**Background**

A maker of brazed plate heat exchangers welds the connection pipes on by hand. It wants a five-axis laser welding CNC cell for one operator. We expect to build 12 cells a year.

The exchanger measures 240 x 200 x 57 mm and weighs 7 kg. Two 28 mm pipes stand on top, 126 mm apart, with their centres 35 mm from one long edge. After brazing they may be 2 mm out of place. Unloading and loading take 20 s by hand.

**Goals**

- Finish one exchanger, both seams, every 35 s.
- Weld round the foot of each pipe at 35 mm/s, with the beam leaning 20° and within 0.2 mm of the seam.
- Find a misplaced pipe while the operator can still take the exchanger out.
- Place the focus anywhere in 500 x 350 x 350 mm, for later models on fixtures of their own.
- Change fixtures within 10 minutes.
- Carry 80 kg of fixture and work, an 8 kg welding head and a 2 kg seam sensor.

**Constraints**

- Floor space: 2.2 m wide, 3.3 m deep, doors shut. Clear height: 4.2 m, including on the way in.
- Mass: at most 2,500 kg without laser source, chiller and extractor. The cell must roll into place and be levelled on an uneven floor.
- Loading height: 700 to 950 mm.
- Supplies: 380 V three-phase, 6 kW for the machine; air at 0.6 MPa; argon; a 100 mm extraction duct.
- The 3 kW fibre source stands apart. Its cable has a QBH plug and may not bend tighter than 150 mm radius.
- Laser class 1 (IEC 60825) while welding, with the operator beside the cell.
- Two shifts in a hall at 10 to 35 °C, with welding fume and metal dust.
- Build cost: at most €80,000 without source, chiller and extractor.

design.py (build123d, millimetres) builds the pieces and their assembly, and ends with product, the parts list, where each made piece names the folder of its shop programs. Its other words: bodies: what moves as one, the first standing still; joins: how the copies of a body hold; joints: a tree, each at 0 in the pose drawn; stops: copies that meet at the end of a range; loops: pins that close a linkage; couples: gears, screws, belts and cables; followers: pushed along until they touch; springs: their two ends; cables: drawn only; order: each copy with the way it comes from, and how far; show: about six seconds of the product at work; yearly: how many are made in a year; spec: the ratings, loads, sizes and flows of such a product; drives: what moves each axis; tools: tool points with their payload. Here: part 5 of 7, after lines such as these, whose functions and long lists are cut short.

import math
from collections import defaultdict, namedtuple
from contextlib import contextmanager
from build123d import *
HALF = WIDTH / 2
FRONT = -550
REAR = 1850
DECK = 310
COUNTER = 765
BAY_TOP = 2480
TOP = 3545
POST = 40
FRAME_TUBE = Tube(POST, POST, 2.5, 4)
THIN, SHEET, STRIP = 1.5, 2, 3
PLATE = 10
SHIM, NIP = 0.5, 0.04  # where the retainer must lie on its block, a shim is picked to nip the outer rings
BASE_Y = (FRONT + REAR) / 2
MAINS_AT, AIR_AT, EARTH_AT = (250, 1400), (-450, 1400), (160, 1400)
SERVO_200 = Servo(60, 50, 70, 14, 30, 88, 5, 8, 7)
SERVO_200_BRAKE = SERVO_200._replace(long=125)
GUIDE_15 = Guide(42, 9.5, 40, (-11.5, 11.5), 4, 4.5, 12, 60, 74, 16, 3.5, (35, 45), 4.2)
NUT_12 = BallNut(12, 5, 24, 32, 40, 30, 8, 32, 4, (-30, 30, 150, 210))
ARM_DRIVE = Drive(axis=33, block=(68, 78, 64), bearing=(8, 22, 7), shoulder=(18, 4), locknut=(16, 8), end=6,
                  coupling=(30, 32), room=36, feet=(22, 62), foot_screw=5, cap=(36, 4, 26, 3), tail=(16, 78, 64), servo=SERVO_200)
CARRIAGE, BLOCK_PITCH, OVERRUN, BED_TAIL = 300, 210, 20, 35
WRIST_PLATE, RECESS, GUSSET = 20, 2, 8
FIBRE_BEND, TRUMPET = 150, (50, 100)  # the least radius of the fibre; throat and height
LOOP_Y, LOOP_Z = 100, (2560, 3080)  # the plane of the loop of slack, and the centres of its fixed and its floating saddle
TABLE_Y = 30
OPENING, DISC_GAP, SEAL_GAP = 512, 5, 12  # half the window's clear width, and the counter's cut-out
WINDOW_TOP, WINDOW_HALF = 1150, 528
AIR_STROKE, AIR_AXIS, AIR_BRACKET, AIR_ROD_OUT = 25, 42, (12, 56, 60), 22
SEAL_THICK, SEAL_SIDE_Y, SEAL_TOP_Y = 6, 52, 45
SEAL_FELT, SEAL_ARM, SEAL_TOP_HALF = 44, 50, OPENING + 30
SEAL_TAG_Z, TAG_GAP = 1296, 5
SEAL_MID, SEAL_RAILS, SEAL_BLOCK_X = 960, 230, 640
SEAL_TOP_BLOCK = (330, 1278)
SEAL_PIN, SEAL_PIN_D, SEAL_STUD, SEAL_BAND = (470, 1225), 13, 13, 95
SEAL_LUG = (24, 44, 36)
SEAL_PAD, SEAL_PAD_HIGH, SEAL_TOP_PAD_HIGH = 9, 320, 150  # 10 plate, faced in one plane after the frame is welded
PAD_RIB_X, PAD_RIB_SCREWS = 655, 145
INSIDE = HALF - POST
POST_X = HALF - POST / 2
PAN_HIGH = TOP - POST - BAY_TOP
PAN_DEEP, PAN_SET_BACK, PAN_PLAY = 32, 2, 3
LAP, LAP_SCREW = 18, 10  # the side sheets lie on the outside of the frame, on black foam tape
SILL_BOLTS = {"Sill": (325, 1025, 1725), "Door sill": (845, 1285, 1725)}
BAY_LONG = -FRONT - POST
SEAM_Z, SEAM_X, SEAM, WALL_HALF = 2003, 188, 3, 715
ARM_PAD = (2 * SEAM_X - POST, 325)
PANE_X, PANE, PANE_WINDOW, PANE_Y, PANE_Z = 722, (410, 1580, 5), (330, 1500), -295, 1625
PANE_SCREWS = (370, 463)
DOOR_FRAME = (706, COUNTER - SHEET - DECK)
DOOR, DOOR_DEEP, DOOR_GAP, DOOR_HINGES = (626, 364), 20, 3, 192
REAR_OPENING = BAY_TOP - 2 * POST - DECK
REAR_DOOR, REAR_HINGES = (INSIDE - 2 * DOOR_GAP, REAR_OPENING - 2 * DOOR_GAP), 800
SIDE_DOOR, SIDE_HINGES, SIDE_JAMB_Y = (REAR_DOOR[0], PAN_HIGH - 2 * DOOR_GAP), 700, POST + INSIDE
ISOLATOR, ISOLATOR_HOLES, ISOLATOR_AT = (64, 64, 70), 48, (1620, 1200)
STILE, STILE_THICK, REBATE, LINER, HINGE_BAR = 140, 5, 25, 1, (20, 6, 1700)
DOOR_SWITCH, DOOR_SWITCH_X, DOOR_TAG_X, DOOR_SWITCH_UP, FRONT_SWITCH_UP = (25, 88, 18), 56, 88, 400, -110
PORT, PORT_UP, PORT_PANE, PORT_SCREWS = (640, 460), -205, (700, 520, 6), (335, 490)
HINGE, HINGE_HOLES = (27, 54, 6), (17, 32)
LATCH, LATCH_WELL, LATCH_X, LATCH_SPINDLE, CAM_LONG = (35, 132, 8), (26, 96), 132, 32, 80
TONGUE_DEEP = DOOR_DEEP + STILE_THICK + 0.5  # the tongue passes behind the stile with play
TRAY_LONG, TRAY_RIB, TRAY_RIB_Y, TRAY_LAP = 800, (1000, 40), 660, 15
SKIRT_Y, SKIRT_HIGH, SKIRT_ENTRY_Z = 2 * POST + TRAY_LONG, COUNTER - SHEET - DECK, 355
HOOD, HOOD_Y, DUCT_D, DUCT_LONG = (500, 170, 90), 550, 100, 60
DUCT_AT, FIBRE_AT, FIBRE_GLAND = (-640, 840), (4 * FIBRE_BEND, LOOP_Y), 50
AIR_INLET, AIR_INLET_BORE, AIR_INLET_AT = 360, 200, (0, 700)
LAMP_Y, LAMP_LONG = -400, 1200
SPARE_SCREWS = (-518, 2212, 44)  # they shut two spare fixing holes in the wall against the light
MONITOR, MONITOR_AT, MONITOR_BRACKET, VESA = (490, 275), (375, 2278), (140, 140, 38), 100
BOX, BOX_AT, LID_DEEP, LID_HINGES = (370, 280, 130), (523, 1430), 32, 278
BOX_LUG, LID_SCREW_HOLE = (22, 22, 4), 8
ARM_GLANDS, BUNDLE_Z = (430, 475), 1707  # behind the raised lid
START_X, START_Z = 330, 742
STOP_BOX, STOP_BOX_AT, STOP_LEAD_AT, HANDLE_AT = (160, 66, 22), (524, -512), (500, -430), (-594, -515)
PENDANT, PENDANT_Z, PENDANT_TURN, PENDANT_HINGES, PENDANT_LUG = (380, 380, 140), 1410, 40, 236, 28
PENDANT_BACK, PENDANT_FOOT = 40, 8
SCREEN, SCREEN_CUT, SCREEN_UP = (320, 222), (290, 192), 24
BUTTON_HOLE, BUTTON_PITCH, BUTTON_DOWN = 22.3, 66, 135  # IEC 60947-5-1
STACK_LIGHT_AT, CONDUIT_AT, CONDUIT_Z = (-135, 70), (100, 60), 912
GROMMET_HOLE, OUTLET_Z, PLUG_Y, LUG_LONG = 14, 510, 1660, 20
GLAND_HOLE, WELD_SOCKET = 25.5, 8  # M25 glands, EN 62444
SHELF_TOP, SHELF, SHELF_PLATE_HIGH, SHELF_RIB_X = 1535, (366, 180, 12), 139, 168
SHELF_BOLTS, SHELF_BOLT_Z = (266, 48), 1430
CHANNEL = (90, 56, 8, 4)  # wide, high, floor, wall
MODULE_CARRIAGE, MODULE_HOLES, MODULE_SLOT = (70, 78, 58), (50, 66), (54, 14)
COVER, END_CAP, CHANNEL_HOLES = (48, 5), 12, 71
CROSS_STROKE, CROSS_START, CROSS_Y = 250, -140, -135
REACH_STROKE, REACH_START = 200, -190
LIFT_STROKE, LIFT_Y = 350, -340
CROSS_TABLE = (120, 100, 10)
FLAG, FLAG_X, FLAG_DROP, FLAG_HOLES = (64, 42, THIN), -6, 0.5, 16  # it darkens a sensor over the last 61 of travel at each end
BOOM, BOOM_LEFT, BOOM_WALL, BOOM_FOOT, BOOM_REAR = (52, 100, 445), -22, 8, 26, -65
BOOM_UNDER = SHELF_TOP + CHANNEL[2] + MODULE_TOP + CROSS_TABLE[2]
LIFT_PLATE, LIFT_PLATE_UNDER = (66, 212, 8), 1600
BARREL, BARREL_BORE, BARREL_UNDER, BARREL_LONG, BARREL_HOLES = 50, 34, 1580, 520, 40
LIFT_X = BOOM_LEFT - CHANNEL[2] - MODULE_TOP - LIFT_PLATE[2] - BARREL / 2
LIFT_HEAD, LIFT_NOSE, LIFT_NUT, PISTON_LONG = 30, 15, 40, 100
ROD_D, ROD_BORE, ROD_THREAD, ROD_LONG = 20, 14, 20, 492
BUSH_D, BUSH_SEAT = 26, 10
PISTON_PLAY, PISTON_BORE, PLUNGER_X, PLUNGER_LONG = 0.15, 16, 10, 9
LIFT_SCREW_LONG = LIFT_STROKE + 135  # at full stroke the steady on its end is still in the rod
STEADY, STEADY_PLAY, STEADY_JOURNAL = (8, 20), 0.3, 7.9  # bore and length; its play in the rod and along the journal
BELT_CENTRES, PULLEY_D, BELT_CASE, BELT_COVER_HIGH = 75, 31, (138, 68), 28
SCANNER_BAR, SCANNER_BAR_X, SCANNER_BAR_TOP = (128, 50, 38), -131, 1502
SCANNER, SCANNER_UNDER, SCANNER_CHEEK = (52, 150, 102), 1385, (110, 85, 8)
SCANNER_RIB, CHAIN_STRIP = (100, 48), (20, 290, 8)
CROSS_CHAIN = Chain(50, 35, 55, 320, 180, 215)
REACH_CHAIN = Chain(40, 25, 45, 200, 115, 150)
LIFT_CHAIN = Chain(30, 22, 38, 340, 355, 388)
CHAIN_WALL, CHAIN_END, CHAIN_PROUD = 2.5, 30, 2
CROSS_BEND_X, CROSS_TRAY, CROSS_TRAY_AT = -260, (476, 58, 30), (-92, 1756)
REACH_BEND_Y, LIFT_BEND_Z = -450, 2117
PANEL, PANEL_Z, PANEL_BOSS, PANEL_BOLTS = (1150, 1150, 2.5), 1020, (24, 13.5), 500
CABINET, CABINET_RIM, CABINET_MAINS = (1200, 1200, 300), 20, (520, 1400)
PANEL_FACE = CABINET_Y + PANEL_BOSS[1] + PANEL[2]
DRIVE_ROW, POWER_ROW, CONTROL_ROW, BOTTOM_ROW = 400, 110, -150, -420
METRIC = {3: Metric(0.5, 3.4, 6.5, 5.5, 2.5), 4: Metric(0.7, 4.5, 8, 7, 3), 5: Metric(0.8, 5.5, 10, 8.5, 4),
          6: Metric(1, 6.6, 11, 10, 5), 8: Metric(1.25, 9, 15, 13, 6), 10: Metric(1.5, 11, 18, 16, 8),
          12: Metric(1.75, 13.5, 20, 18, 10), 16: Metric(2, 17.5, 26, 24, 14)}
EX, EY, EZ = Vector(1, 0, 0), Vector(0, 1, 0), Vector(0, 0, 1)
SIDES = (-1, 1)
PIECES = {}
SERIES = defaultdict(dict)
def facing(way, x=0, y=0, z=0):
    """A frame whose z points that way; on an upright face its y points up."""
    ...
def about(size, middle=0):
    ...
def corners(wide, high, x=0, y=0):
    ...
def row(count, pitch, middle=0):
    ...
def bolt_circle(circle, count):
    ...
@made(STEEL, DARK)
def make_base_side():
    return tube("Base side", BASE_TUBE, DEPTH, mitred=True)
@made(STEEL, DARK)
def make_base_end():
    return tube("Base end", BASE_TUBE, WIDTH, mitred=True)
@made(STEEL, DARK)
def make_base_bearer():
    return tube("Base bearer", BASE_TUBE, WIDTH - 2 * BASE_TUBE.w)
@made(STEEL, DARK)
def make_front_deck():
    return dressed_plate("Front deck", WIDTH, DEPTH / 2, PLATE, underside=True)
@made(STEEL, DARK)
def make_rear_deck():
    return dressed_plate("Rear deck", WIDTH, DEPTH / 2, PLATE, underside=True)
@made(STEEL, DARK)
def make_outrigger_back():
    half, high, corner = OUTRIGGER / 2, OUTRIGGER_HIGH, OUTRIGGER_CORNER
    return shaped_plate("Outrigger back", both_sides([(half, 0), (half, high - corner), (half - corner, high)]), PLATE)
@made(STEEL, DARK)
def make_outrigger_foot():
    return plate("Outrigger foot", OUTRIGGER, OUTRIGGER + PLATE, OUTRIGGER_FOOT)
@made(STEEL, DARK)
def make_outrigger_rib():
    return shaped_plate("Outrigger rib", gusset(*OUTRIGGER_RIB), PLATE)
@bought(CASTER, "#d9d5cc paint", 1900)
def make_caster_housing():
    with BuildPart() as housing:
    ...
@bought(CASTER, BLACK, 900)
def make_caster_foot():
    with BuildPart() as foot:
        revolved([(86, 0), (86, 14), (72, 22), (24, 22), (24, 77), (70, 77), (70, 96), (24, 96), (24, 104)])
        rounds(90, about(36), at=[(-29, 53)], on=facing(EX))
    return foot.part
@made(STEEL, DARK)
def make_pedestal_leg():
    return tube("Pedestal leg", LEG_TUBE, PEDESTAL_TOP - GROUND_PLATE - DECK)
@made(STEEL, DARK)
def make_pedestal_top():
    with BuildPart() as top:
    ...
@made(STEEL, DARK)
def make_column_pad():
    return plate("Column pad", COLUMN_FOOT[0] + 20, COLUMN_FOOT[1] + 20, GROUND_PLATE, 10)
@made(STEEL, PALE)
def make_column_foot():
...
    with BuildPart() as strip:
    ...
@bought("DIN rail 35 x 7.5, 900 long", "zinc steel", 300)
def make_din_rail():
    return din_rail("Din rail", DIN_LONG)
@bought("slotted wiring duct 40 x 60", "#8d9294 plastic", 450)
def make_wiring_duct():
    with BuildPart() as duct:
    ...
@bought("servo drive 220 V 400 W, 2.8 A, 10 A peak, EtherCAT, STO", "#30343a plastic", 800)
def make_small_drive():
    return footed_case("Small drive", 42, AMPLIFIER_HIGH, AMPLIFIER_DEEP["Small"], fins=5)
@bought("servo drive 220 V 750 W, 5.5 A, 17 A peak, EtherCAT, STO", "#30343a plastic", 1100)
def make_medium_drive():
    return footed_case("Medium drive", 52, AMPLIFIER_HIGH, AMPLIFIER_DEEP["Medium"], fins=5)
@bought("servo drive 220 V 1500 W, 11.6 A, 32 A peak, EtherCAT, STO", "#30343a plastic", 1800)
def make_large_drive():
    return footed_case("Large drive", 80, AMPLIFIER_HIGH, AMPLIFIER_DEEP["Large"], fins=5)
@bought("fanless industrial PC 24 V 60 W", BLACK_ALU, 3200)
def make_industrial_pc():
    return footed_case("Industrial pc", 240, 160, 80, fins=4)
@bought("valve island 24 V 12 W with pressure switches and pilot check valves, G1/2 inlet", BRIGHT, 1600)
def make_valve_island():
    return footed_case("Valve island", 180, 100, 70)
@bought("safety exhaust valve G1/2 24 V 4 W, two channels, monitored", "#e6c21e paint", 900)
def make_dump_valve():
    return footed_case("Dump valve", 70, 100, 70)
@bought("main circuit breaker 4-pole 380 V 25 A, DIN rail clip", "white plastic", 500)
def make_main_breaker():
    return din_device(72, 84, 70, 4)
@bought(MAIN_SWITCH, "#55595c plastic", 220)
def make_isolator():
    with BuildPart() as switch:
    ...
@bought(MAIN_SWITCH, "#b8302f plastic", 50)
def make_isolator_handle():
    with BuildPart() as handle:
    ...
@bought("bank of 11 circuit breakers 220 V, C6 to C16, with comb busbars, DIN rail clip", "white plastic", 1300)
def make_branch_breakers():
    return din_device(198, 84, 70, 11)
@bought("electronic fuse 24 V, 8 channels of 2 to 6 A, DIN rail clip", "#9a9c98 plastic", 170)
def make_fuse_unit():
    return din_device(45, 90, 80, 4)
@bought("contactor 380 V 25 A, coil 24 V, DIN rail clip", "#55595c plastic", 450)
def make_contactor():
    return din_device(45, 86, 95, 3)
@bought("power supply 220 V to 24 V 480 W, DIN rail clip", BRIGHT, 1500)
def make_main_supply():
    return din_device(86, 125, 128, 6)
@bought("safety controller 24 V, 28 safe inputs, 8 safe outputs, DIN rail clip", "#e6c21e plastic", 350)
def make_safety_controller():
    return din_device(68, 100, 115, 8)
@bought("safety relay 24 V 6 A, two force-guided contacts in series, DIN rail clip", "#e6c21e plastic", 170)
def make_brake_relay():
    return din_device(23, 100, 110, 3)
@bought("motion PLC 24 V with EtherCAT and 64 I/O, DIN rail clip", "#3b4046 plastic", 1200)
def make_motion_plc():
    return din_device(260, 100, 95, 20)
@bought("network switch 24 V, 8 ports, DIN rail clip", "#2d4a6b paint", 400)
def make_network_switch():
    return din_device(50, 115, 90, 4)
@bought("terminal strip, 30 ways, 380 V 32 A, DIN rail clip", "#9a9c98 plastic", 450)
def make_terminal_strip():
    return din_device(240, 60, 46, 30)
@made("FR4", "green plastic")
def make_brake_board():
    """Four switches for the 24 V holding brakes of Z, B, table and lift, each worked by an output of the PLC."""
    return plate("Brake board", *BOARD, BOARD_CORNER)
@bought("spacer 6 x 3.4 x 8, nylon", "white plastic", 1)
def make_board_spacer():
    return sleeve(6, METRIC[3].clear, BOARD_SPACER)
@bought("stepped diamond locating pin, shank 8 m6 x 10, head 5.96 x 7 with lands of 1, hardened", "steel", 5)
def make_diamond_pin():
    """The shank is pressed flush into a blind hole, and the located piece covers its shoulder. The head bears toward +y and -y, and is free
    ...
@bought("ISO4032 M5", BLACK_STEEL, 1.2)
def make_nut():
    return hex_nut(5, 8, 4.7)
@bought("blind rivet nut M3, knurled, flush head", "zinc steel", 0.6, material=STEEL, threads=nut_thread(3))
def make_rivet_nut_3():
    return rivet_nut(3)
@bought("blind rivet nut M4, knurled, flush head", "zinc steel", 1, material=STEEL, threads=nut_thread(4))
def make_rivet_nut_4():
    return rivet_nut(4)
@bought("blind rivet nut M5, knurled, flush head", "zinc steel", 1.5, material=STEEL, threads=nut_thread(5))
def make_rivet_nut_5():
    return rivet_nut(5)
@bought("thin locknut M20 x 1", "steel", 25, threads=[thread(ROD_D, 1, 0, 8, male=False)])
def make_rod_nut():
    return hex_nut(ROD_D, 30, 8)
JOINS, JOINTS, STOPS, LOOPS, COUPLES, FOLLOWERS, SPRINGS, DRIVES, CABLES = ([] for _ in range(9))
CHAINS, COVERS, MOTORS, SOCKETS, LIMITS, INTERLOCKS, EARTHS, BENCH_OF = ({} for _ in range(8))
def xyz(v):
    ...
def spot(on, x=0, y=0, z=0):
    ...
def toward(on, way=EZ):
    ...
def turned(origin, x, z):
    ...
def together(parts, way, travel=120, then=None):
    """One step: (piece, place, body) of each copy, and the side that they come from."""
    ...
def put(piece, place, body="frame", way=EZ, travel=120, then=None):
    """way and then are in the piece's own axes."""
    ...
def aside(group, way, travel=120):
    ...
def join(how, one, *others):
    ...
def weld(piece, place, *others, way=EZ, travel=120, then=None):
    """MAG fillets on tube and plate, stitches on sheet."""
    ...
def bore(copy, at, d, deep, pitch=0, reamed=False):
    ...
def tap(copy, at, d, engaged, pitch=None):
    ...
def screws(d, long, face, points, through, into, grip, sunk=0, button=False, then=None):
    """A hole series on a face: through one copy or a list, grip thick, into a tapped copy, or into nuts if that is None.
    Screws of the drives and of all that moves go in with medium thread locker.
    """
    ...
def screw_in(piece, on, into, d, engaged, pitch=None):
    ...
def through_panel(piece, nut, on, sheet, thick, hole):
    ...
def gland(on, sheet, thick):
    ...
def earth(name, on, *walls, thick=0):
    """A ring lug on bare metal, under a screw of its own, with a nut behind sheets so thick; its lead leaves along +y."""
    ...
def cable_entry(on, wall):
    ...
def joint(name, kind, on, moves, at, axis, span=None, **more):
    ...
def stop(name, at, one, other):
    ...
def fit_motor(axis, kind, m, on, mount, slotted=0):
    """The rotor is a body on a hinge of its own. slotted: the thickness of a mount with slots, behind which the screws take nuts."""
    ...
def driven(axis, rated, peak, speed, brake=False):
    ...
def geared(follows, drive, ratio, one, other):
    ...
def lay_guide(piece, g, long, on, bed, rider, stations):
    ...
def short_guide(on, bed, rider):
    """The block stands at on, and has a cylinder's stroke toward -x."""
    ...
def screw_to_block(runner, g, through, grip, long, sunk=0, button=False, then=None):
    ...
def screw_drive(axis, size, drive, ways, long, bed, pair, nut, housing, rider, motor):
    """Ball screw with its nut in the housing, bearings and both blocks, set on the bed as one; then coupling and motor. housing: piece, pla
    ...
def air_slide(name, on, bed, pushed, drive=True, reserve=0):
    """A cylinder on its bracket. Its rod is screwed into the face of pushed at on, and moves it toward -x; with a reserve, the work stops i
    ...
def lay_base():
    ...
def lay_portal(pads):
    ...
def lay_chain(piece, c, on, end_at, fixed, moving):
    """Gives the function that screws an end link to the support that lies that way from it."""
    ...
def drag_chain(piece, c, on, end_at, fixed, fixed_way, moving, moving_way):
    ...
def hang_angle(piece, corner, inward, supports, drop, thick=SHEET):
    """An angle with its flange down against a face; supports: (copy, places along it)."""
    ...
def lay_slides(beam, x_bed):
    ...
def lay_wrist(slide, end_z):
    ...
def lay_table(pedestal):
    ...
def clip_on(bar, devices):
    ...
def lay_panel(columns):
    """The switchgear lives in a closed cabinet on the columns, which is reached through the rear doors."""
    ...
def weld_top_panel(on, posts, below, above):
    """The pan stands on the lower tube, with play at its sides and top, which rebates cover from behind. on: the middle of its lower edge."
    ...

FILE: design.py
def weld_frame():
    """The enclosure's weldment; gives its copies by role, left before right and from below upward."""
    f = defaultdict(list)
    front_y, wall_y, rear_y, top_z = FRONT + POST / 2, POST / 2, REAR - POST / 2, TOP - POST / 2
    levels = [DECK + POST / 2 + k * (PAN_HIGH + POST) for k in range(3)]
    post_z = (DECK + TOP - POST) / 2

    def across(piece, y, z, ends):
        return weld(piece, facing(EX, 0, y, z), *ends, way=EY, travel=50)

    for side, bay_post in zip(SIDES, ("Left bay post", "Right bay post")):
        x = side * POST_X
        if side < 0:
            wall = put("Wall post", Pos(x, wall_y, post_z))
            f["seam"] = across("Seam bearer", wall_y, SEAM_Z, [wall])
        else:
            wall = weld("Door post", Pos(x, wall_y, post_z), f["seam"], way=EX)
        lower = ("Sill", "Side tube") if side < 0 else ("Door sill", "Door head")
        tubes = [weld(piece, facing(EY * -side, x, REAR / 2, z), wall, way=EZ * -side) for piece, z in zip((*lower, "Side tube"), levels)]
        f["rear"].append(weld("Rear post", Pos(x, rear_y, post_z), *tubes, way=EY))
        bay = [weld(piece, facing(-EY, x, -BAY_LONG / 2, z), wall) for piece, z in zip(("Bay sill", "Bay tube", "Bay tube"), (levels[0], COUNTER - POST / 2, levels[2]))]
        f["front"].append(weld(bay_post, Pos(x, front_y, (DECK + BAY_TOP) / 2), *bay, way=-EY))
        f["wall"].append(wall)
        f["tubes"].append(tubes)
        f["bay"].append(bay)
    socket = weld("Weld socket", facing(-EX, -HALF, front_y, CONDUIT_Z), f["front"][0])
    bore(f["front"][0], socket.place, GLAND_HOLE, FRAME_TUBE.wall)
    eaves = [bay[2] for bay in f["bay"]]
    header = across("Cross tube", front_y, levels[2], f["front"])
    f["ceiling"] = across("Ceiling bearer", LAMP_Y, levels[2], eaves)
    f["bearers"] = [across("Panel bearer", wall_y, levels[2], f["wall"]), across("Cross tube", rear_y, levels[2], f["rear"])]
    threshold = across("Cross tube", rear_y, levels[0], f["rear"])
    lintel = across("Cross tube", wall_y, WINDOW_TOP + POST / 2, f["wall"])
    f["top ends"] = [weld("Top end tube", facing(EX * side, 0, y, top_z), *posts, way=EY) for side, y, posts in zip(SIDES, (wall_y, rear_y), (f["wall"], f["rear"]))]
    for side, tubes in zip(SIDES, f["tubes"]):
        tubes.append(weld("Top side tube", facing(EY * -side, side * POST_X, REAR / 2, top_z), *f["top ends"], way=EX))
    across("Cross tube", REAR / 2, top_z, [tubes[3] for tubes in f["tubes"]])
    for side, tubes in zip(SIDES, f["tubes"]):
        for below, above in zip(tubes, tubes[1:]):
            if below.piece != "Door sill":
                middle = (below.place.position + above.place.position) / 2
                f["upright", below.name] = weld("Side upright", turned(middle, EX * side, EZ), below, above, way=EX)
    for side, posts, below, above in zip(SIDES, (f["wall"], f["rear"]), f["bearers"], f["top ends"]):
        weld_top_panel(facing(EY * -side, 0, REAR / 2 + side * (REAR / 2 - PAN_SET_BACK), BAY_TOP), posts[::side], below, above)
    uprights, jambs = [], []
    for side, wall in zip(SIDES, f["wall"]):
        x = side * (OPENING + POST / 2)
        uprights.append(weld("Wall upright", Pos(side * SEAM_X, wall_y, (WINDOW_TOP + SEAM_Z + POST / 2) / 2), lintel, f["seam"], way=-EY))
        jambs.append(weld("Jamb", Pos(x, wall_y, (DECK + WINDOW_TOP) / 2), lintel, way=-EY))
        f["tray"].append(weld("Tray bearer", facing(EY, x, POST + TRAY_LONG / 2, COUNTER - SHEET - POST / 2), jambs[-1]))
        f["legs"].append(weld("Tray leg", Pos(x, SKIRT_Y - POST / 2, DECK + SKIRT_HIGH / 2), f["tray"][-1], way=EY))
        skirt = facing(EX * side, side * (OPENING + POST), SKIRT_Y / 2, DECK + SKIRT_HIGH / 2)
        weld("Side skirt", skirt, jambs[-1], f["tray"][-1], f["legs"][-1], way=-EY, travel=SKIRT_HIGH + 10)
        weld("Lower wall", facing(EY * -side, 0, -SHEET * (side < 0), DECK), jambs[-1], wall, way=EZ * side, then=-EX * POST)
        pad_x = side * (INSIDE + OPENING + POST) / 2
        f["side pads"].append(weld("Seal side pad", turned((pad_x, SEAL_SIDE_Y - GUIDE_15.high - SEAL_PAD, SEAL_MID), EX * side, EY), jambs[-1], wall))
        rib = facing(EX, side * PAD_RIB_X - PLATE / 2, (SEAL_SIDE_Y - GUIDE_15.high - SEAL_PAD) / 2, SEAL_MID)
        f["pad ribs"].append(weld("Pad rib", rib, f["side pads"][-1], way=-EX))
        pad = facing(EY * side, side * (INSIDE + SEAM_X + POST / 2) / 2, SEAL_TOP_Y - GUIDE_15.high - SEAL_PAD * (side > 0), WINDOW_TOP + POST + SEAL_TOP_PAD_HIGH / 2)
        f["top pads"].append(weld("Seal top pad", pad, lintel, uprights[-1], wall, way=EZ * side))
    f["arm pad"] = weld("Arm pad", facing(EY, z=WINDOW_TOP + POST + ARM_PAD[1] / 2), *uprights)

    door_z, rebate_y = DECK + POST + REAR_OPENING / 2, REAR - DOOR_DEEP - STRIP / 2
    f["stile"] = weld("Rear stile", facing(-EY, 0, REAR - DOOR_DEEP, door_z), threshold, f["bearers"][1])
    for side, post in zip(SIDES, f["rear"]):
        weld("Long rebate", Pos(side * (INSIDE - REBATE / 2), rebate_y, DECK + POST), post, way=EY)
        for z, bar in zip(about(REAR_OPENING - REBATE, door_z), (threshold, f["bearers"][1])):
            weld("Short rebate", facing(EX * side, side * STILE / 2, rebate_y, z), bar, way=EX)
    door_z, rebate_x, bars = DECK + POST + PAN_HIGH / 2, HALF - DOOR_DEEP - STRIP / 2, f["tubes"][1][:2]
    f["door jamb"] = jamb = weld("Door jamb", Pos(POST_X, SIDE_JAMB_Y + POST / 2, door_z), *bars, way=EX)
    f["side stile"] = weld("Side stile", facing(-EX, HALF - DOOR_DEEP, SIDE_JAMB_Y - STILE / 4, door_z), jamb)
    weld("Side rebate", Pos(rebate_x, POST + REBATE / 2, DECK + POST), f["wall"][1], way=EX)
    for z, bar in zip(about(PAN_HIGH - REBATE, door_z), bars):
        weld("Short rebate", facing(EY, rebate_x, POST + REBATE, z), bar, way=EX)

    def sheet(piece, supports, side=1, then=None):
        xs, zs = WALL_SHEETS[piece]
        f[piece] = weld(piece, facing(-EY, side * sum(xs) / 2, 0, sum(zs) / 2), *supports, travel=30, then=then)

    sheet("Upper wall", [*f["wall"], f["seam"]], then=-EY * POST)
    sheet("Left wall", [f["wall"][0], uprights[0]])
    sheet("Middle wall", uprights)
    sheet("Right wall", [f["wall"][1], uprights[1]])
    for k, (side, hand) in enumerate(zip(SIDES, ("Left", "Right"))):
        sheet("Window wall", [f["wall"][k], jambs[k]], side)
        f["window walls"].append(f["Window wall"])
        f["pane frames"].append(weld("Pane frame", facing(EX, side * (PANE_X + SHEET / 2) - SHEET / 2, PANE_Y, PANE_Z), f["wall"][k], f["front"][k], way=EZ * side))
        f["door frames"].append(weld(f"{hand} door frame", facing(EY, side * FRONT_DOOR_X, FRONT, DECK + DOOR_FRAME[1] / 2), f["front"][k], way=-EZ))
    f["front stile"] = weld("Front stile", facing(EY, 0, FRONT + DOOR_DEEP, DECK + DOOR_FRAME[1] / 2), *f["door frames"])
    for k, hand in enumerate(("Left", "Right")):
        f["counters"].append(weld(f"{hand} counter", Pos(0, TABLE_Y, COUNTER - SHEET), f["door frames"][k], f["window walls"][k], way=-EY))
    weld("Bay roof", Pos(0, FRONT / 2, BAY_TOP), header, *eaves)
    return f


def fit_side_sheet(piece, side, below, above, front, rear):
    """A fixed guard over an opening of the frame, screwed on from outside; taken off, it gives the way to the slides."""
    (low, high), (near, far) = (bar.place.position.Z for bar in (below, above)), (post.place.position.Y for post in (front, rear))
    on = facing(EX * side, side * HALF, (near + far) / 2, (low + high) / 2)
    face = on * Pos(0, 0, THIN)
    if piece == "Window panel":
        with aside("window", EX * side):
            sheet = put(piece, on)
            pane = put("Laser window", on * facing(-EZ, y=PORT_UP))
            rim = [(u, v) for u in row(3, PORT_SCREWS[0]) for v in about(PORT_SCREWS[1], PORT_UP)]
            screws(5, 16, face, rim, [sheet, pane], None, THIN + PORT_PANE[2])
    else:
        sheet = put(piece, on)
    wide, tall = (size - POST + 2 * LAP_SCREW for size in (far - near, high - low))
    small = piece == "Cabinet side"
    for bar, v in zip((below, above), about(tall)):
        screws(5, 10, face, [(u, v) for u in (about(wide - 80) if small else row(3, wide / 2 - 40))], sheet, bar, THIN, button=True)
    for post, u in zip(() if small else (front, rear), about(wide)):
        screws(5, 10, face, [(side * u, 0)], sheet, post, THIN, button=True)
    return sheet


def fit_isolator(sheet):
    """The main switch is inside the sheet behind the side door, and its handle outside."""
    on = facing(EX, HALF + THIN, *ISOLATOR_AT)
    earth("switch panel", on * facing(-EZ, -80, z=-THIN), sheet, thick=THIN)
    bore(sheet, on, 12, THIN)
    switch = put("Isolator", on * facing(-EZ, z=-THIN), travel=60)
    screws(4, 12, on * Pos(0, 0, 4), corners(ISOLATOR_HOLES, ISOLATOR_HOLES), [put("Isolator handle", on), sheet], switch, 4 + THIN, button=True)


def fit_spigot(on, sheet):
    bore(sheet, on, DUCT_D + 0.4, THIN)
    weld("Duct spigot", on * Pos(0, 0, -DUCT_LONG / 2), sheet)


def hang_door(name, piece, stile, along, outward, middle, hinge_at, hinges, post, liner, tag_up=DOOR_SWITCH_UP):
    """stile: the line in the leaf's plane from which its middle, lock and hinges are measured along."""
    def at(out, up=0, deep=0):
        return Vector(stile) + along * out + EZ * up - outward * deep

    on, lock, bar = turned(at(middle), -along, -outward), facing(outward, *at(LATCH_X)), None
    with aside("door", outward):
        leaf = put(piece, on, name)
        if piece == "Rear door":
            wide, thick, long = HINGE_BAR
            bar = weld("Hinge bar", on * facing(-EY, (wide - REAR_DOOR[0]) / 2 + 2 * SHEET, long / 2, SHEET + thick / 2), leaf, way=EY)
        skin = weld(liner, on * Pos(0, 0, DOOR_DEEP - LINER), leaf)
        fit_interlock("Door tag", facing(-outward, *at(DOOR_TAG_X, tag_up, DOOR_DEEP)), skin, 20)
        body, spindle = together([("Latch body", lock, name), ("Latch spindle", lock * Pos(0, LATCH_SPINDLE), f"{name} latch")], outward)
        screws(4, 6, lock * facing(-EZ, z=-SHEET), [(0, y) for y in about(LATCH[1] - 18)], leaf, body, SHEET, button=True)
    for z in hinges:
        pin = turned(at(hinge_at, z), -along, outward)
        leaves = together([("Hinge frame leaf", pin, "frame"), ("Hinge door leaf", pin, name)], outward)
        for way, half, support in zip(SIDES, leaves, (post, leaf)):
            stack = ([half, leaf], bar, HINGE[2] + SHEET) if bar and support is leaf else (half, support, HINGE[2])
            screws(5, 12, pin * Pos(way * HINGE_HOLES[0], 0, HINGE[2]), [(0, y) for y in about(HINGE_HOLES[1])], *stack, 3, button=True)
    tongue = put("Latch tongue", turned(spot(spindle.place, z=-TONGUE_DEEP), -along, -outward), spindle.body, travel=30)
    screws(5, 10, tongue.place * Pos(0, 0, STRIP), [(0, 0)], tongue, spindle, 0.2, button=True, then=-outward * 20)
    joint(name, "hinge", "frame", name, pin * Pos(0, 0, HINGE[2]), -toward(pin, EY), (0, 180), after={spindle.body: 90})
    joint(spindle.body, "hinge", name, spindle.body, spindle.place, outward, holds_by=[body.name, spindle.name])
    stop(name, 180, *leaves)


def fit_interlock(piece, on, support, long=16):
    """A coded switch or its tag."""
    half = put(piece, on, support.body)
    screws(4, long, on * Pos(0, 0, DOOR_SWITCH[2]), [(0, y) for y in about(70)], half, support, DOOR_SWITCH[2], 6.5)
    return half


def lay_seal(f):
    """Two cylinders push the side plates over the gap; their slots draw the top plate down with them.

    The backs of frame and partition lie in one plane, and the plates' felts slide on it until they lap both.
    """
    tag_x = OPENING + SEAL_ARM / 2
    for side, pad in zip(SIDES, f["top pads"]):
        beside = facing(EY, side * (tag_x - AIR_STROKE - TAG_GAP - DOOR_SWITCH[0]), SEAL_TOP_Y - GUIDE_15.high, SEAL_TAG_Z)
        INTERLOCKS["seal", side] = fit_interlock("Door switch", beside, pad)
    x, z = SEAL_TOP_BLOCK
    runners = [short_guide(turned((side * x, SEAL_TOP_Y - GUIDE_15.high, z), EZ, EY), pad, "top seal") for side, pad in zip(SIDES, f["top pads"])]
    pins = [facing(EY, side * SEAL_PIN[0], SEAL_TOP_Y + SEAL_THICK, SEAL_PIN[1]) for side in SIDES]
    with aside("top seal", EY, 40):
        top = put("Top seal", facing(EY, 0, SEAL_TOP_Y, WINDOW_TOP), "top seal")
        join("glue", put("Top felt", facing(-EY, 0, SEAL_TOP_Y, WINDOW_TOP + SEAL_FELT / 2), top.body), top)
        for pin in pins:
            through_panel("Cam follower", "Nut", pin, top, SEAL_THICK, METRIC[5].clear)
    for runner in runners:
        screw_to_block(runner, GUIDE_15, top, SEAL_THICK, 10, button=True, then=EY * 150)
    for side, hand, pad, pin in zip(SIDES, ("left", "right"), f["side pads"], pins):
        name, on = f"{hand} seal", turned((0, SEAL_SIDE_Y - GUIDE_15.high, SEAL_MID), EX * side, EY)
        runners = [short_guide(on * Pos(SEAL_BLOCK_X, y), pad, name) for y in about(SEAL_RAILS)]
        edge = facing(EY * -side, side * OPENING, SEAL_SIDE_Y + SEAL_THICK * (1 + side) / 2, SEAL_MID)
        with aside("side seal", EY, 40):
            leaf = put("Side seal", edge, name)
            fit_interlock("Door tag", facing(-EY, side * tag_x, SEAL_SIDE_Y, SEAL_TAG_Z), leaf)
            lug = put("Seal lug", on * Pos(OPENING + 20, 0, GUIDE_15.high + SEAL_THICK), name)
            front, holes = lug.place * facing(-EZ, z=-SEAL_THICK), [(0, y) for y in about(28)]
            screws(4, 12, front, holes, leaf, lug, SEAL_THICK, button=True)
            felt = put("Side felt", facing(-EY, side * (OPENING + SEAL_FELT / 2), SEAL_SIDE_Y, COUNTER + SIDE_FELT_LONG / 2), name)
            join("glue", felt, leaf)
            for p in holes:
                bore(felt, front * Pos(*p) * facing(-EZ), 13, 3)
        for runner in runners:
            screw_to_block(runner, GUIDE_15, leaf, SEAL_THICK, 10, button=True, then=EY * POST)
        air_slide(name, on * Pos(OPENING + 20 + SEAL_LUG[0] / 2, 0), pad, lug, drive=side < 0)
        LOOPS.append({"between": [name, "top seal"], "type": "slot", "at": spot(pin, z=3), "axis": xyz(EY), "along": xyz((EX * side - EZ).normalized())})
    joint("top seal", "slide", "frame", "top seal", Pos(0, SEAL_TOP_Y, z), -EZ, (0, AIR_STROKE))


def lay_enclosure(decks):
    """The painted weldment gets its fittings while it is open all round, and is then lowered over the machine."""
    with aside("enclosure", EZ, 2800):
        f = weld_frame()
        lay_fittings(f)
        lay_terminal_box(f["Right wall"])
        for side, hand, frame in zip(SIDES, ("left", "right"), f["door frames"]):
            hang_door(f"{hand} door", "Front door", (0, FRONT, DECK + DOOR_FRAME[1] / 2), EX * side, -EY, FRONT_DOOR_X,
                      FRONT_DOOR_X + (DOOR[0] + DOOR_GAP) / 2, about(DOOR_HINGES), frame, "Front door liner", FRONT_SWITCH_UP)
    for side, tubes, bay in zip(SIDES, f["tubes"], f["bay"]):
        for y in SILL_BOLTS[tubes[0].piece]:
            screws(8, 12, Pos(side * POST_X, y, DECK + POST), [(0, 0)], tubes[0], decks[y > BASE_Y], POST, POST - FRAME_TUBE.wall)
        screws(8, 12, Pos(side * POST_X, -BAY_LONG / 2, DECK + POST), [(0, y) for y in about(400)], bay[0], decks[0], POST, POST - FRAME_TUBE.wall)
    outlet = facing(EY, -POST_X, FRONT + POST, OUTLET_Z)
    bore(f["front"][0], outlet, GROMMET_HOLE, FRAME_TUBE.wall)
    join("press", put("Grommet", outlet, travel=30), f["front"][0])
    with aside("rear skirt", EZ, SKIRT_HIGH + 10):
        skirt = put("Rear skirt", facing(EY, 0, SKIRT_Y, DECK))
        cable_entry(facing(EY, 0, SKIRT_Y + THIN, SKIRT_ENTRY_Z), skirt)
    for leg in f["legs"]:
        screws(5, 10, leg.place * facing(EY, y=POST / 2 + THIN), [(0, y) for y in about(300)], skirt, leg, THIN, button=True)
    with aside("tray", EZ, WINDOW_TOP - SEAL_GAP - COUNTER):
        hood = put("Fume hood", facing(-EY, 0, HOOD_Y + HOOD[2], COUNTER + HOOD[1] / 2))
        fit_spigot(hood.place * facing(-EZ), hood)
        with aside("ribbed tray", -EZ):
            tray = put("Spatter tray", Pos(0, TABLE_Y, COUNTER - SHEET))
            weld("Tray rib", facing(EY, 0, TRAY_RIB_Y, COUNTER - SHEET - TRAY_RIB[1] / 2), tray, way=-EY)
        screws(5, 10, Pos(0, HOOD_Y + HOOD[2] / 3, COUNTER + THIN), [(x, 0) for x in about(360)], [hood, tray], None, THIN + SHEET, button=True)
    for bearer in f["tray"]:
        screws(5, 10, bearer.place * facing(EY, y=POST / 2 + SHEET), [(0, y) for y in row(3, 320)], tray, bearer, SHEET, button=True, then=EZ * (WINDOW_TOP - COUNTER - 20))
    lay_seal(f)
    for side, tubes, bay, front, wall, rear in zip(SIDES, *(f[role] for role in ("tubes", "bay", "front", "wall", "rear"))):
        fit_side_sheet("Cabinet side", side, *bay[:2], front, wall)
        for below, above in zip(tubes, tubes[1:]):
            if below.piece == "Door sill":
                fit_isolator(fit_side_sheet("Switch panel", side, below, above, f["door jamb"], rear))
                continue
            upright = f["upright", below.name]
            fit_side_sheet("Window panel" if below is tubes[1] else "Side panel", side, below, above, wall, upright)
            fit_side_sheet("Side panel", side, below, above, upright, rear)
    hinge_at = POST_X - HINGE_HOLES[0]
    hang_door("side door", "Side door", (HALF, SIDE_JAMB_Y, DECK + POST + PAN_HIGH / 2), -EY, EX, REAR_DOOR_X,
              hinge_at, about(SIDE_HINGES), f["wall"][1], "Side door liner")
    for side, hand, post in zip(SIDES, ("left", "right"), f["rear"]):
        hang_door(f"{hand} rear door", "Rear door", (0, REAR, DECK + POST + REAR_OPENING / 2), EX * side, EY, REAR_DOOR_X,
                  hinge_at, row(3, REAR_HINGES), post, "Door liner")
    with aside("roof", EZ):
        roofs = [put("Front roof", Pos(0, REAR / 4 + 2, TOP))]
        fit_spigot(Pos(*DUCT_AT, TOP + THIN), roofs[0])
        through_panel("Split gland", "Split gland nut", Pos(*FIBRE_AT, TOP + THIN), roofs[0], THIN, FIBRE_GLAND + 0.5)
        inlet = put("Air inlet", Pos(*AIR_INLET_AT, TOP + THIN))
        bore(roofs[0], inlet.place, AIR_INLET_BORE, THIN)
        screws(5, 12, inlet.place * Pos(0, 0, SHEET), corners(AIR_INLET - 40, AIR_INLET - 40), [inlet, roofs[0]], None, SHEET + THIN, button=True)
    roofs.append(put("Rear roof", Pos(0, REAR * 3 / 4 - 2, TOP)))
    for roof, end in zip(roofs, f["top ends"]):
        screws(5, 10, Pos(0, end.place.position.Y, TOP + THIN), [(x, 0) for x in about(700)], roof, end, THIN, button=True)
        for side, tubes in zip(SIDES, f["tubes"]):
            screws(5, 10, roof.place * Pos(side * POST_X, 0, THIN), [(0, y) for y in about(700)], roof, tubes[3], THIN, button=True)
    return f


def lay_module(axis, ways, stroke, drawn, support, rider, sense):
    """A screw module of the scanner arm; its carriage stands drawn from the drive block."""
    name, long, (_, _, floor, _) = axis.capitalize(), module_span(stroke), CHANNEL
    start, high = -ARM_DRIVE.block[0], ARM_DRIVE.block[2]
    body = put(f"{name} channel", ways * facing(EX, start), support.body, EY, 60)
    screws(5, 16, ways, [(x, y) for x in row(3, 110, 150) for y in about(CHANNEL_HOLES)], body, support, floor)
    runner, = lay_guide(f"{name} guide", GUIDE_15, long - OVERRUN, ways * Pos(long / 2, 0), body, rider, [drawn - long / 2])
    head, tail, carriage, pair = screw_drive(axis, "Arm", ARM_DRIVE, ways, long, body, (f"{name} ball screw", "Ball nut 12"), NUT_12,
                                             ("Module carriage", ways * Pos(drawn, 0, GUIDE_15.high), MODULE_CARRIAGE[0]), rider, ("Arm", SERVO_200))
    screw_to_block(runner, GUIDE_15, carriage, MODULE_CARRIAGE[2] - MODULE_SLOT[1], 30, 18)
    for end, x, seat_block in zip(SIDES, (0, long), (head, tail)):
        bumper = screw_in("Arm buffer", ways * facing(EX * -end, x, z=high - 7.5), seat_block, 4, 8)
        stop(axis, sense * ((long + end * stroke) / 2 - drawn), carriage, bumper)
    cover = put(f"{name} cover", ways * facing(EX, start, z=high + COVER[1] / 2), body.body, EY, 40)
    for x, seat_block in ((-8, head), (long + 8, tail)):
        screws(4, 12, ways * Pos(x, 0, high + COVER[1]), [(0, y) for y in about(30)], cover, seat_block, COVER[1], button=True)
    cap = put("Module end cap", ways * facing(EX, long + ARM_DRIVE.tail[0], z=(high + COVER[1] - floor + 1) / 2), body.body, travel=30)
    screws(4, 16, cap.place * Pos(0, 0, END_CAP), [(x, 0) for x in about(36)], cap, tail, END_CAP, 4.5)
    joint(axis, "slide", support.body, rider, runner.place, toward(ways, EX) * sense, sorted(sense * (x - drawn) for x in about(stroke, long / 2)))
    geared(f"{axis} rotor", axis, -sense * 360 / NUT_12.lead, *pair)
    driven(axis, 700, 2100, 250)
    return body, carriage

def lay_lift(carriage):
    """An electric cylinder with its motor folded beside it; the scanner hangs on its rod."""
    rider, thick = carriage.body, LIFT_PLATE[2]
    mount = put("Lift plate", facing(-EX, LIFT_X + BARREL / 2 + thick, LIFT_Y, LIFT_PLATE_UNDER + LIFT_PLATE[1] / 2), rider)
    screws(5, 12, carriage.place * Pos(0, 0, MODULE_CARRIAGE[2] + thick), corners(*MODULE_HOLES), mount, carriage, thick, 3, button=True)
    foot = Pos(LIFT_X, LIFT_Y, BARREL_UNDER)
    top = foot * Pos(0, 0, BARREL_LONG + LIFT_HEAD)
    line, pair = top * facing(-EZ, z=-SHIM - 2 * ARM_DRIVE.bearing[2]), top * facing(-EZ, z=-SHIM)
    with aside("lift", -EX):
        spindle, nut = together([("Lift ball screw", line, "lift screw"), ("Lift ball nut", foot * Pos(0, 0, BARREL_LONG - LIFT_NUT), "scanner")], EZ)
        steady = put("Screw steady", line * Pos(0, 0, LIFT_SCREW_LONG), spindle.body, travel=30)
        screw_in("Button screw M5x10", steady.place * Pos(0, 0, STEADY[1] + STEADY_PLAY), spindle, 5, 10)
        piston = put("Lift piston", nut.place * Pos(0, 0, -PISTON_LONG), "scanner", -EZ, ROD_LONG)
        for side in SIDES:  # they twist the piston against the barrel's flats with 0.9 Nm, three times what the scanner's inertia asks
            for z in row(3, 15, PISTON_LONG / 2):
                flat = piston.place * facing(EY * side, side * PLUNGER_X, side * (BARREL_BORE / 2 - PISTON_PLAY), z)
                screw_in("Ball plunger", flat, piston, 4, PLUNGER_LONG)
        rod = put("Lift rod", piston.place * Pos(0, 0, ROD_THREAD - ROD_LONG), "scanner", -EZ, ROD_LONG)
        head = put("Lift head", foot * Pos(0, 0, BARREL_LONG), rider)
        inner, _ = together([("Arm thrust inner", pair, spindle.body), ("Arm thrust outer", pair, rider)], EZ)
        join("press", inner, spindle)
        put("Arm locknut", pair * Pos(0, 0, -ARM_DRIVE.locknut[1]), spindle.body, -EZ)
        put("Bearing shim", top * Pos(0, 0, -SHIM), rider)
        barrel = put("Lift barrel", foot, rider, -EZ, BARREL_LONG + 120)
        deck = put("Belt plate", top, rider)
        screws(4, 45, top * Pos(0, 0, PLATE), corners(BARREL_HOLES, BARREL_HOLES), [deck, head], barrel, PLATE + LIFT_HEAD, 4.5)
        with aside("nose", -EZ, 150):
            nose = put("Lift nose", foot * Pos(0, 0, -LIFT_NOSE), rider)
            bush = join("press", put("Lift bush", foot * Pos(0, 0, -BUSH_SEAT), rider), nose)
        screws(4, 30, nose.place * facing(-EZ), corners(BARREL_HOLES, BARREL_HOLES), nose, barrel, LIFT_NOSE)
        rotor = fit_motor("lift", "Braked", SERVO_200_BRAKE, top * Pos(BELT_CENTRES, 0) * Rot(0, 0, -90), deck, slotted=PLATE)
        wheel = join("clamp", put("Spindle pulley", top * Pos(0, 0, PLATE + 1), spindle.body), spindle)
        belt = put("Lift belt", top * Pos(BELT_CENTRES / 2, 0, PLATE + 7), rider)
        pinion = join("clamp", put("Motor pulley", top * Pos(BELT_CENTRES, 0, PLATE + 1), rotor.body), rotor)
        cover = put("Belt cover", top * Pos(0, 0, PLATE), rider)
        screws(4, 30, cover.place * Pos(BELT_CENTRES / 2, 0, BELT_COVER_HIGH), [(x, 0) for x in about(12)], cover, deck, BELT_COVER_HIGH, 4.5)
    heights = (12 - LIFT_PLATE[1] / 2, LIFT_PLATE[1] / 2 - 52)
    screws(5, 12, mount.place * Rot(0, 180, 0), [(x, y) for x in about(20) for y in heights], mount, barrel, thick, 3, button=True)
    joint("lift", "slide", rider, "scanner", foot, EZ, (-LIFT_STROKE, 0))
    joint("lift screw", "hinge", rider, "lift screw", line, EZ)
    geared("lift screw", "lift", -360 / NUT_12.lead, spindle, nut)
    COUPLES.append({"follows": "lift rotor", "drive": "lift screw", "between": [pinion.name, wheel.name], "belt": belt.name})
    stop("lift", 0, nut, head)
    stop("lift", -LIFT_STROKE, piston, bush)
    driven("lift", 680, 2040, 250, brake=True)

    long, deep, high = SCANNER_BAR
    collar = put("Rod nut", Pos(LIFT_X, LIFT_Y, SCANNER_BAR_TOP), rod.body, -EZ, 30)
    bar = put("Scanner bar", Pos(SCANNER_BAR_X, LIFT_Y, SCANNER_BAR_TOP - high), rod.body, -EZ, 30)
    tap(bar, collar.place, ROD_D, SCANNER_BAR_TOP - rod.place.position.Z, 1)
    end = bar.place * facing(EX, long / 2)
    with aside("scanner cheek", EX, 40):
        cheek = put("Scanner cheek", end * Pos((SCANNER_CHEEK[0] - deep) / 2, high - SCANNER_CHEEK[1] / 2), rod.body)
        rib = put("Scanner rib", bar.place * facing(-EY, long / 2, -PLATE), rod.body, -EX)
        screws(5, 12, end * Pos(-1.5 * PLATE, 0, GUSSET), [(0, y) for y in (-12, -34)], cheek, rib, GUSSET, 3, button=True)
    screws(5, 12, end * Pos(0, high / 2, GUSSET), [(x, 0) for x in about(24)], cheek, bar, GUSSET, 3, button=True)
    scanner = put("Scanner", Pos(SCANNER_BAR_X + (long + SCANNER[0]) / 2 + GUSSET, LIFT_Y - 32, SCANNER_UNDER), rod.body, EX, 40)
    screws(4, 16, end * Rot(0, 180, 0), corners(28, 36, -58, -12), cheek, scanner, GUSSET)
    bend_x = mount.place.position.X - thick / 2 - LIFT_CHAIN.radius
    front = facing(-EY, bend_x - LIFT_CHAIN.radius, LIFT_Y - deep / 2, SCANNER_BAR_TOP - 32)
    strip = put("Chain strip", front * Pos(0, CHAIN_STRIP[1] / 2), rod.body)
    screws(5, 16, front * Pos(0, 0, CHAIN_STRIP[2]), [(0, y) for y in (9, 23)], strip, bar, CHAIN_STRIP[2])
    bend = turned((bend_x, LIFT_Y - (LIFT_PLATE[0] + LIFT_CHAIN.wide) / 2 - CHAIN_PROUD, LIFT_BEND_Z), -EZ, EY)
    drag_chain("Lift chain", LIFT_CHAIN, bend, LIFT_CHAIN.run, mount, EZ, strip, EZ)
    return mount, scanner


def lay_arm(f):
    """The scanner arm is built on its shelf at the bench, and hung on the wall whole."""
    under = SHELF_TOP - SHELF[2]
    tray = hang_angle("Cross chain tray", (CROSS_TRAY_AT[0], -SHEET, CROSS_TRAY_AT[1]), EY, [(f["Left wall"], [200]), (f["Middle wall"], [0, -200])], 18)
    with aside("scanner arm", -EY):
        back = put("Shelf back", facing(-EY, 0, -SHEET, under - SHELF_PLATE_HIGH / 2))
        shelf = weld("Shelf top", Pos(0, -SHEET - SHELF[1] / 2, under), back)
        for side in SIDES:
            weld("Shelf rib", turned((side * SHELF_RIB_X - SHELF[2] / 2, -SHEET - PLATE, under), -EY, EX), back, shelf, way=EX)
        body, carriage = lay_module("cross", Pos(CROSS_START, CROSS_Y, SHELF_TOP + CHANNEL[2]), CROSS_STROKE, -CROSS_START, shelf, "boom", 1)
        for x in about(CROSS_STROKE - 58, 29):
            sensor = put("Module sensor", facing(-EY, x, CROSS_Y - CHANNEL[0] / 2, SHELF_TOP + 42))
            screws(3, 10, sensor.place * Pos(0, 0, 6), [(u, 0) for u in about(18)], sensor, body, 6)
        table = put("Cross table", carriage.place * Pos(0, 0, MODULE_CARRIAGE[2]), "boom")
        screws(5, 12, table.place * Pos(0, 0, CROSS_TABLE[2]), corners(*MODULE_HOLES), table, carriage, CROSS_TABLE[2], 5, button=True)
        edge = table.place * facing(-EY, FLAG_X, -CROSS_TABLE[1] / 2, CROSS_TABLE[2] / 2)
        flag = put("Sensor flag", edge * Pos(0, (CROSS_TABLE[2] - FLAG[1]) / 2 - FLAG_DROP), "boom", travel=30)
        screws(3, 10, edge * Pos(0, 0, FLAG[2]), [(x, 0) for x in about(FLAG_HOLES)], flag, table, FLAG[2])
        boom = put("Boom", facing(-EY, BOOM_LEFT, BOOM_REAR, BOOM_UNDER), "boom", EY)
        screws(6, 20, Pos(BOOM_LEFT + BOOM[0] + BOOM_FOOT / 2, CROSS_Y, BOOM_UNDER + BOOM_WALL), [(0, y) for y in row(3, 36)], boom, table, BOOM_WALL)
        ways = turned((BOOM_LEFT - CHANNEL[2], REACH_START, BOOM_UNDER + BOOM[1] / 2), -EY, -EX)
        _, carriage = lay_module("reach", ways, REACH_STROKE, REACH_START - LIFT_Y, boom, "lift barrel", -1)
        mount, scanner = lay_lift(carriage)
        arm = put("Reach chain arm", Pos(*spot(mount.place, 0, LIFT_PLATE[1] / 2, LIFT_PLATE[2] / 2)), mount.body, travel=40)
        screws(3, 10, arm.place * Pos(0, 0, STRIP), [(0, y) for y in row(3, 20)], arm, mount, STRIP)
        bend = facing(EX, BOOM_LEFT + BOOM[0] / 2, REACH_BEND_Y, BOOM_UNDER + BOOM[1] + REACH_CHAIN.high / 2 + REACH_CHAIN.radius)
        drag_chain("Reach chain", REACH_CHAIN, bend, REACH_CHAIN.run + REACH_STROKE / 2, boom, -EY, arm, -EY)
        mast = put("Chain mast", boom.place * Pos(0, 0, -STRIP), "boom", -EZ)
        screws(4, 12, mast.place * facing(-EZ), [(x, -BOOM[1] / 2) for x in about(28, BOOM[0] / 2)], mast, boom, STRIP, button=True)
        bend = facing(-EY, CROSS_BEND_X, BOOM_REAR + STRIP + CROSS_CHAIN.wide / 2 + CHAIN_PROUD, CROSS_CHAIN_Z)
        fasten = lay_chain("Cross chain", CROSS_CHAIN, bend, BOOM_LEFT + BOOM[0] + CHAIN_END / 2 - CROSS_BEND_X, "frame", "boom")
        fasten(mast, EZ)
    screws(8, 25, facing(-EY, 0, -SHEET - PLATE, SHELF_BOLT_Z), corners(*SHELF_BOLTS), [back, f["Middle wall"]], f["arm pad"], PLATE + SHEET, then=-EZ * 120)
    fasten(tray, -EY, EX * 200)
    return scanner


def lay_terminal_box(wall):
    wide, high, deep = BOX
    on = facing(-EY, BOX_AT[0], -SHEET, BOX_AT[1])
    for x in ARM_GLANDS:
        gland(facing(EY, x, 0, BUNDLE_Z), wall, SHEET)
    lugs = [(x, THIN + (BOX_LUG[1] - high) / 2) for x in about(wide - 2 * THIN - BOX_LUG[0])]
    with aside("terminal box", -EY):
        box = put("Terminal box", on)
        for p in lugs:
            lug = weld("Box lug", on * Pos(*p, deep - 1 - BOX_LUG[2]), box)
            tap(lug, lug.place * Pos(0, 0, BOX_LUG[2]), 4, BOX_LUG[2])
    floor = on * Pos(0, 0, THIN)
    screws(5, 10, floor, corners(wide - 50, high - 120), [box, wall], None, THIN + SHEET, button=True)
    for x in about(LID_HINGES):
        gland(on * facing(-EY, x, -high / 2, deep - 34), box, THIN)
    for x in (-90, 8):
        gland(on * facing(EY, x, high / 2, 32), box, THIN)
    bore(wall, floor * Pos(110, 85), GLAND_HOLE, THIN + SHEET)
    gland(floor * Pos(110, 85), box, THIN + SHEET)
    earth("box", floor * Pos(170, 25), box, wall, thick=THIN + SHEET)
    controller = put("Scan controller", floor * Pos(-45, -28))
    screws(5, 12, controller.place * Pos(0, 0, 3), [(0, y) for y in about(166)], [controller, box], wall, 3 + THIN, button=True)
    bar = put("Box din rail", floor * Pos(106, -30))
    screws(5, 10, bar.place * Pos(0, 0, 1), [(x, 0) for x in about(70)], [bar, box, wall], None, 1 + THIN + SHEET, button=True)
    clip_on(bar, [("Box supply", -27), ("Box breaker", 15)])
    with aside("lid", EZ):
        lid = put("Box lid", on * Pos(0, high + 2 * HINGE[2], deep - LID_DEEP), "lid")
        for x, y in lugs:
            bore(lid, lid.place * Pos(x, -y, THIN), LID_SCREW_HOLE, THIN)
            join("crimp", put("Lid fastener", lid.place * Pos(x, -y), "lid", -EZ), lid)
        earth("lid", lid.place * turned((80, THIN - high / 2, LID_DEEP / 2), EZ, EY), lid, thick=THIN)
        holes, leaves = [(0, y) for y in about(HINGE_HOLES[1])], []
        for x in about(LID_HINGES):
            pin = turned(spot(on, x, high / 2, deep), -EY, EZ)
            folded = pin * Pos(0, 0, 2 * HINGE[2]) * Rot(0, 180, 0)
            leaves.append(together([("Hinge box leaf", pin, "frame"), ("Hinge lid leaf", folded, "lid")], -EZ))
            screws(4, 6, folded * facing(-EZ, HINGE_HOLES[0], z=-THIN), holes, lid, leaves[-1][1], THIN, button=True)
    for fixed, _ in leaves:
        screws(4, 6, fixed.place * facing(-EZ, -HINGE_HOLES[0], z=-THIN), holes, box, fixed, THIN, button=True)
    joint("lid", "hinge", "frame", "lid", pin * Pos(0, 0, HINGE[2]), EX, (0, 180), holds_by=[half.name for half in leaves[0]])
    stop("lid", 0, *leaves[0])
    stop("lid", 180, lid, box)


def lay_pendant(post):
    wide, high, deep = PENDANT
    pin = Pos(-HALF - PENDANT_LUG, FRONT + POST / 2, PENDANT_Z)
    on = pin * Rot(0, 0, PENDANT_TURN) * Pos(-PENDANT_LUG - wide / 2, -POST / 2)
    face, holes, hinges = on * facing(-EY), [(0, y) for y in about(48)], []
    for z in about(PENDANT_HINGES):
        hinges.append(together([("Pendant fork", pin * facing(-EX, PENDANT_LUG, z=z), "frame"), ("Pendant lug", on * facing(EX, wide / 2, POST / 2, z), "pendant")], -EX))
        screws(5, 16, hinges[-1][0].place * Pos(0, 0, PENDANT_FOOT), holes, hinges[-1][0], post, PENDANT_FOOT)
    case = put("Pendant case", on * facing(EY), "pendant", EX)
    for _, lug in hinges:
        screws(5, 10, lug.place * facing(-EZ, z=-SHEET), holes, case, lug, SHEET, button=True)
    glass = face * Pos(0, SCREEN_UP)
    bezel = join("glue", *together([("Touch panel", glass, "pendant"), ("Touch screen", glass * Pos(0, 5, 6), "pendant")], toward(face)))
    screws(4, 6, glass * facing(-EZ, z=-SHEET), corners(SCREEN[0] - 14, SCREEN[1] - 14), case, bezel, SHEET, button=True)
    for x, piece in zip(row(5, BUTTON_PITCH), ("Key switch", "Green button", "Amber button", "Selector switch", "Pendant stop")):
        through_panel(piece, "Button nut", face * Pos(x, -BUTTON_DOWN), case, SHEET, BUTTON_HOLE)
    root = on * Pos(*STACK_LIGHT_AT, high / 2)
    tiers = [(piece, root * Pos(0, 0, TOWER_STEM + k * (TOWER_LENS + TOWER_RING) + rise), "pendant")
             for k, pair in enumerate(zip(("Tower lens", "Tower amber lens", "Tower lens", "Tower lens"), 3 * ["Tower socket"] + ["Tower buzzer"]))
             for piece, rise in zip(pair, (0, TOWER_LENS))]
    stem, *_ = together([("Tower stem", root, "pendant"), *tiers], EZ)
    screws(4, 6, root * facing(-EZ, z=-SHEET), bolt_circle(54, 4), case, stem, SHEET, button=True)
    bore(case, root, 16, SHEET)
    gland(on * facing(-EZ, *CONDUIT_AT, -high / 2), case, SHEET)
    put("Gland", facing(-EX, -HALF - WELD_SOCKET, FRONT + POST / 2, CONDUIT_Z))
    with aside("pendant back", toward(on, EY), 50):
        back = put("Pendant back", on * facing(-EY, y=deep), "pendant")
    for side in SIDES:
        screws(5, 10, on * facing(EX * side, side * wide / 2, deep - 26), [(0, y) for y in about(260)], case, back, SHEET, button=True)
    joint("pendant", "hinge", "frame", "pendant", pin, EZ, (-76, 74), holds_by=[half.name for half in hinges[0]])
    return on


def lay_fittings(f):
    for side, frame in zip(SIDES, f["pane frames"]):
        pane = put("Side pane", facing(EX * side, side * (PANE_X + SHEET), PANE_Y, PANE_Z))
        points = [(x, y) for x in about(PANE_SCREWS[0]) for y in row(4, PANE_SCREWS[1])]
        screws(5, 12, pane.place * Pos(0, 0, PANE[2]), points, [pane, frame], None, PANE[2] + SHEET, button=True)
    for side, wall, rib in zip(SIDES, f["window walls"], f["pad ribs"]):
        screws(5, 10, facing(-EY, side * PAD_RIB_X, -SHEET, SEAL_MID), [(0, z) for z in row(3, PAD_RIB_SCREWS)], wall, rib, SHEET, button=True)
    x, z, apart = SPARE_SCREWS
    screws(5, 10, facing(-EY, x, -SHEET, z), [(u, 0) for u in about(apart)], f["Upper wall"], None, SHEET, button=True)
    camera = put("Chamber camera", facing(EY, 500, POST, SEAM_Z))
    screws(5, 12, camera.place * Pos(0, 0, 4), [(x, 0) for x in about(74)], camera, f["seam"], 4, button=True)
    for stile, x in ((f["stile"], -DOOR_SWITCH_X), (f["stile"], DOOR_SWITCH_X), (f["side stile"], DOOR_SWITCH_X - STILE / 4)):
        fit_interlock("Door switch", stile.place * Pos(x, DOOR_SWITCH_UP, STILE_THICK), stile)
    for side in SIDES:
        stile = f["front stile"]
        INTERLOCKS["front", side] = fit_interlock("Door switch", stile.place * Pos(-side * DOOR_SWITCH_X, FRONT_SWITCH_UP, STILE_THICK), stile)
    for piece, x, z, bar in zip(("Fixed saddle", "Hose balancer"), (3 * FIBRE_BEND, FIBRE_BEND), LOOP_Z, (f["bearers"][0], f["top ends"][0])):
        saddle = put(piece, facing(EY, x, POST, z))
        screws(5, 16, facing(EY, x, POST + 5, bar.place.position.Z), [(u, 0) for u in about(64)], saddle, bar, 5)
    earth("enclosure", facing(-EX, INSIDE, EARTH_AT[1], DECK + POST / 2), f["tubes"][1][0])
    wall, high = facing(-EY, MONITOR_AT[0], -SHEET, MONITOR_AT[1]), MONITOR_BRACKET[2]
    with aside("monitor", -EY):
        case, _ = together([("Monitor", wall * Pos(0, 0, high), "frame"), ("Monitor screen", wall * Pos(0, 3, high + 36), "frame")], EY)
        hat = put("Monitor bracket", wall * facing(-EZ, z=high))
        screws(4, 12, hat.place * Pos(0, 0, STRIP), corners(VESA, VESA), hat, case, STRIP, button=True)
    screws(5, 10, wall * facing(-EZ, z=-SHEET), corners(MONITOR_BRACKET[0] + 40, VESA), f["Upper wall"], hat, SHEET, button=True)
    ceiling = facing(-EZ, 0, LAMP_Y, BAY_TOP - POST)
    body = put("Lamp body", ceiling)
    screws(5, 12, ceiling * Pos(0, 0, 14), [(x, 0) for x in about(900)], body, f["ceiling"], 14, 11, button=True, then=-EZ * 20)
    join("snap", put("Lamp diffuser", ceiling * Pos(0, 0, 14)), body)
    for side, frame in zip(SIDES, f["door frames"]):
        on = facing(-EY, side * START_X, FRONT, START_Z)
        guard, _ = together([("Start guard", on, "frame"), ("Start button", on * facing(EY, y=14, z=38), "frame")], -EY)
        screws(5, 10, on * facing(-EZ, z=-SHEET), [(x, 0) for x in about(64)], frame, guard, SHEET, button=True)
        bore(frame, on, 12, SHEET)
    on = Pos(*STOP_BOX_AT, COUNTER)
    outlet, passage = on * facing(-EX, -STOP_BOX[0] / 2, z=STOP_BOX[2] / 2), Pos(*STOP_LEAD_AT, COUNTER)
    box, *_ = together([("Stop box", on, "frame"), ("Stop box gland", outlet, "frame"), ("Reset cover", on * Pos(-32, 0, STOP_BOX[2]), "frame"),
                        ("Stop cover", on * Pos(48, 0, STOP_BOX[2]), "frame"), ("Stop mushroom", on * Pos(48, 0, STOP_BOX[2] + 20), "frame")], EZ)
    bore(box, outlet, 12, 14)
    bore(f["counters"][1], passage, GROMMET_HOLE, SHEET)
    join("press", put("Grommet", passage, travel=20), f["counters"][1])
    for unit, counter in zip((put("Counter handle", Pos(*HANDLE_AT, COUNTER)), box), f["counters"]):
        screws(5, 10, unit.place * facing(-EZ, z=-SHEET), [(x, 0) for x in about(120)], counter, unit, SHEET, button=True)


DECKS, COLUMN_PADS, TABLE_PEDESTAL = lay_base()
lay_table(TABLE_PEDESTAL)
COLUMNS, PORTAL_BEAM, PORTAL_BED = lay_portal(COLUMN_PADS)
HEAD_FRAME = lay_wrist(*lay_slides(PORTAL_BEAM, PORTAL_BED))
PANEL_FRAME = lay_panel(COLUMNS)
ENCLOSURE = lay_enclosure(DECKS)
SCANNER_FRAME = lay_arm(ENCLOSURE).place
PENDANT_FRAME = lay_pendant(ENCLOSURE["front"][0])
PLUG_FRAME = put("Mains plug", facing(EY, MAINS_AT[0], PLUG_Y, 36), travel=300).place

for _piece, _series in SERIES.items():
    for _hole in _series.values():
        if _hole.pitch and ("bought" in PIECES[_piece] or _hole.d == ROD_D):
            PIECES[_piece].setdefault("threads", []).append(
                {"male": False, "d": _hole.d, "pitch": _hole.pitch, "from": spot(_hole.place), "to": spot(_hole.place, z=-_hole.deep)})


# ================================================================ cables and hoses
ORANGE, GREEN, RUBBER, WHITE = "#e8772e plastic", "#4f9a5c plastic", "black rubber", "white plastic"
RED, YELLOW, AIR_BLUE, LEAD_GREY = "#b8302f plastic", "#e2c31e plastic", "#2f7fc4 plastic", "#77797b plastic"
EARTH = "#9cc22e plastic"
DUCT_Z = row(3, POWER_ROW - CONTROL_ROW, PANEL_Z + (POWER_ROW + CONTROL_ROW) / 2)
WIRE_Y, STRIP_Z, FLOOR_Z = PANEL_FACE + 22.5, about(60, PANEL_Z + CONTROL_ROW), DECK + 6
OVER_CABINET, SAFETY_Y, LINK_Y = PANEL_Z + CABINET[1] / 2 + 50, WIRE_Y + 100, PANEL_FACE + 210
OVER_DOOR = DECK + PAN_HIGH + 1.5 * POST
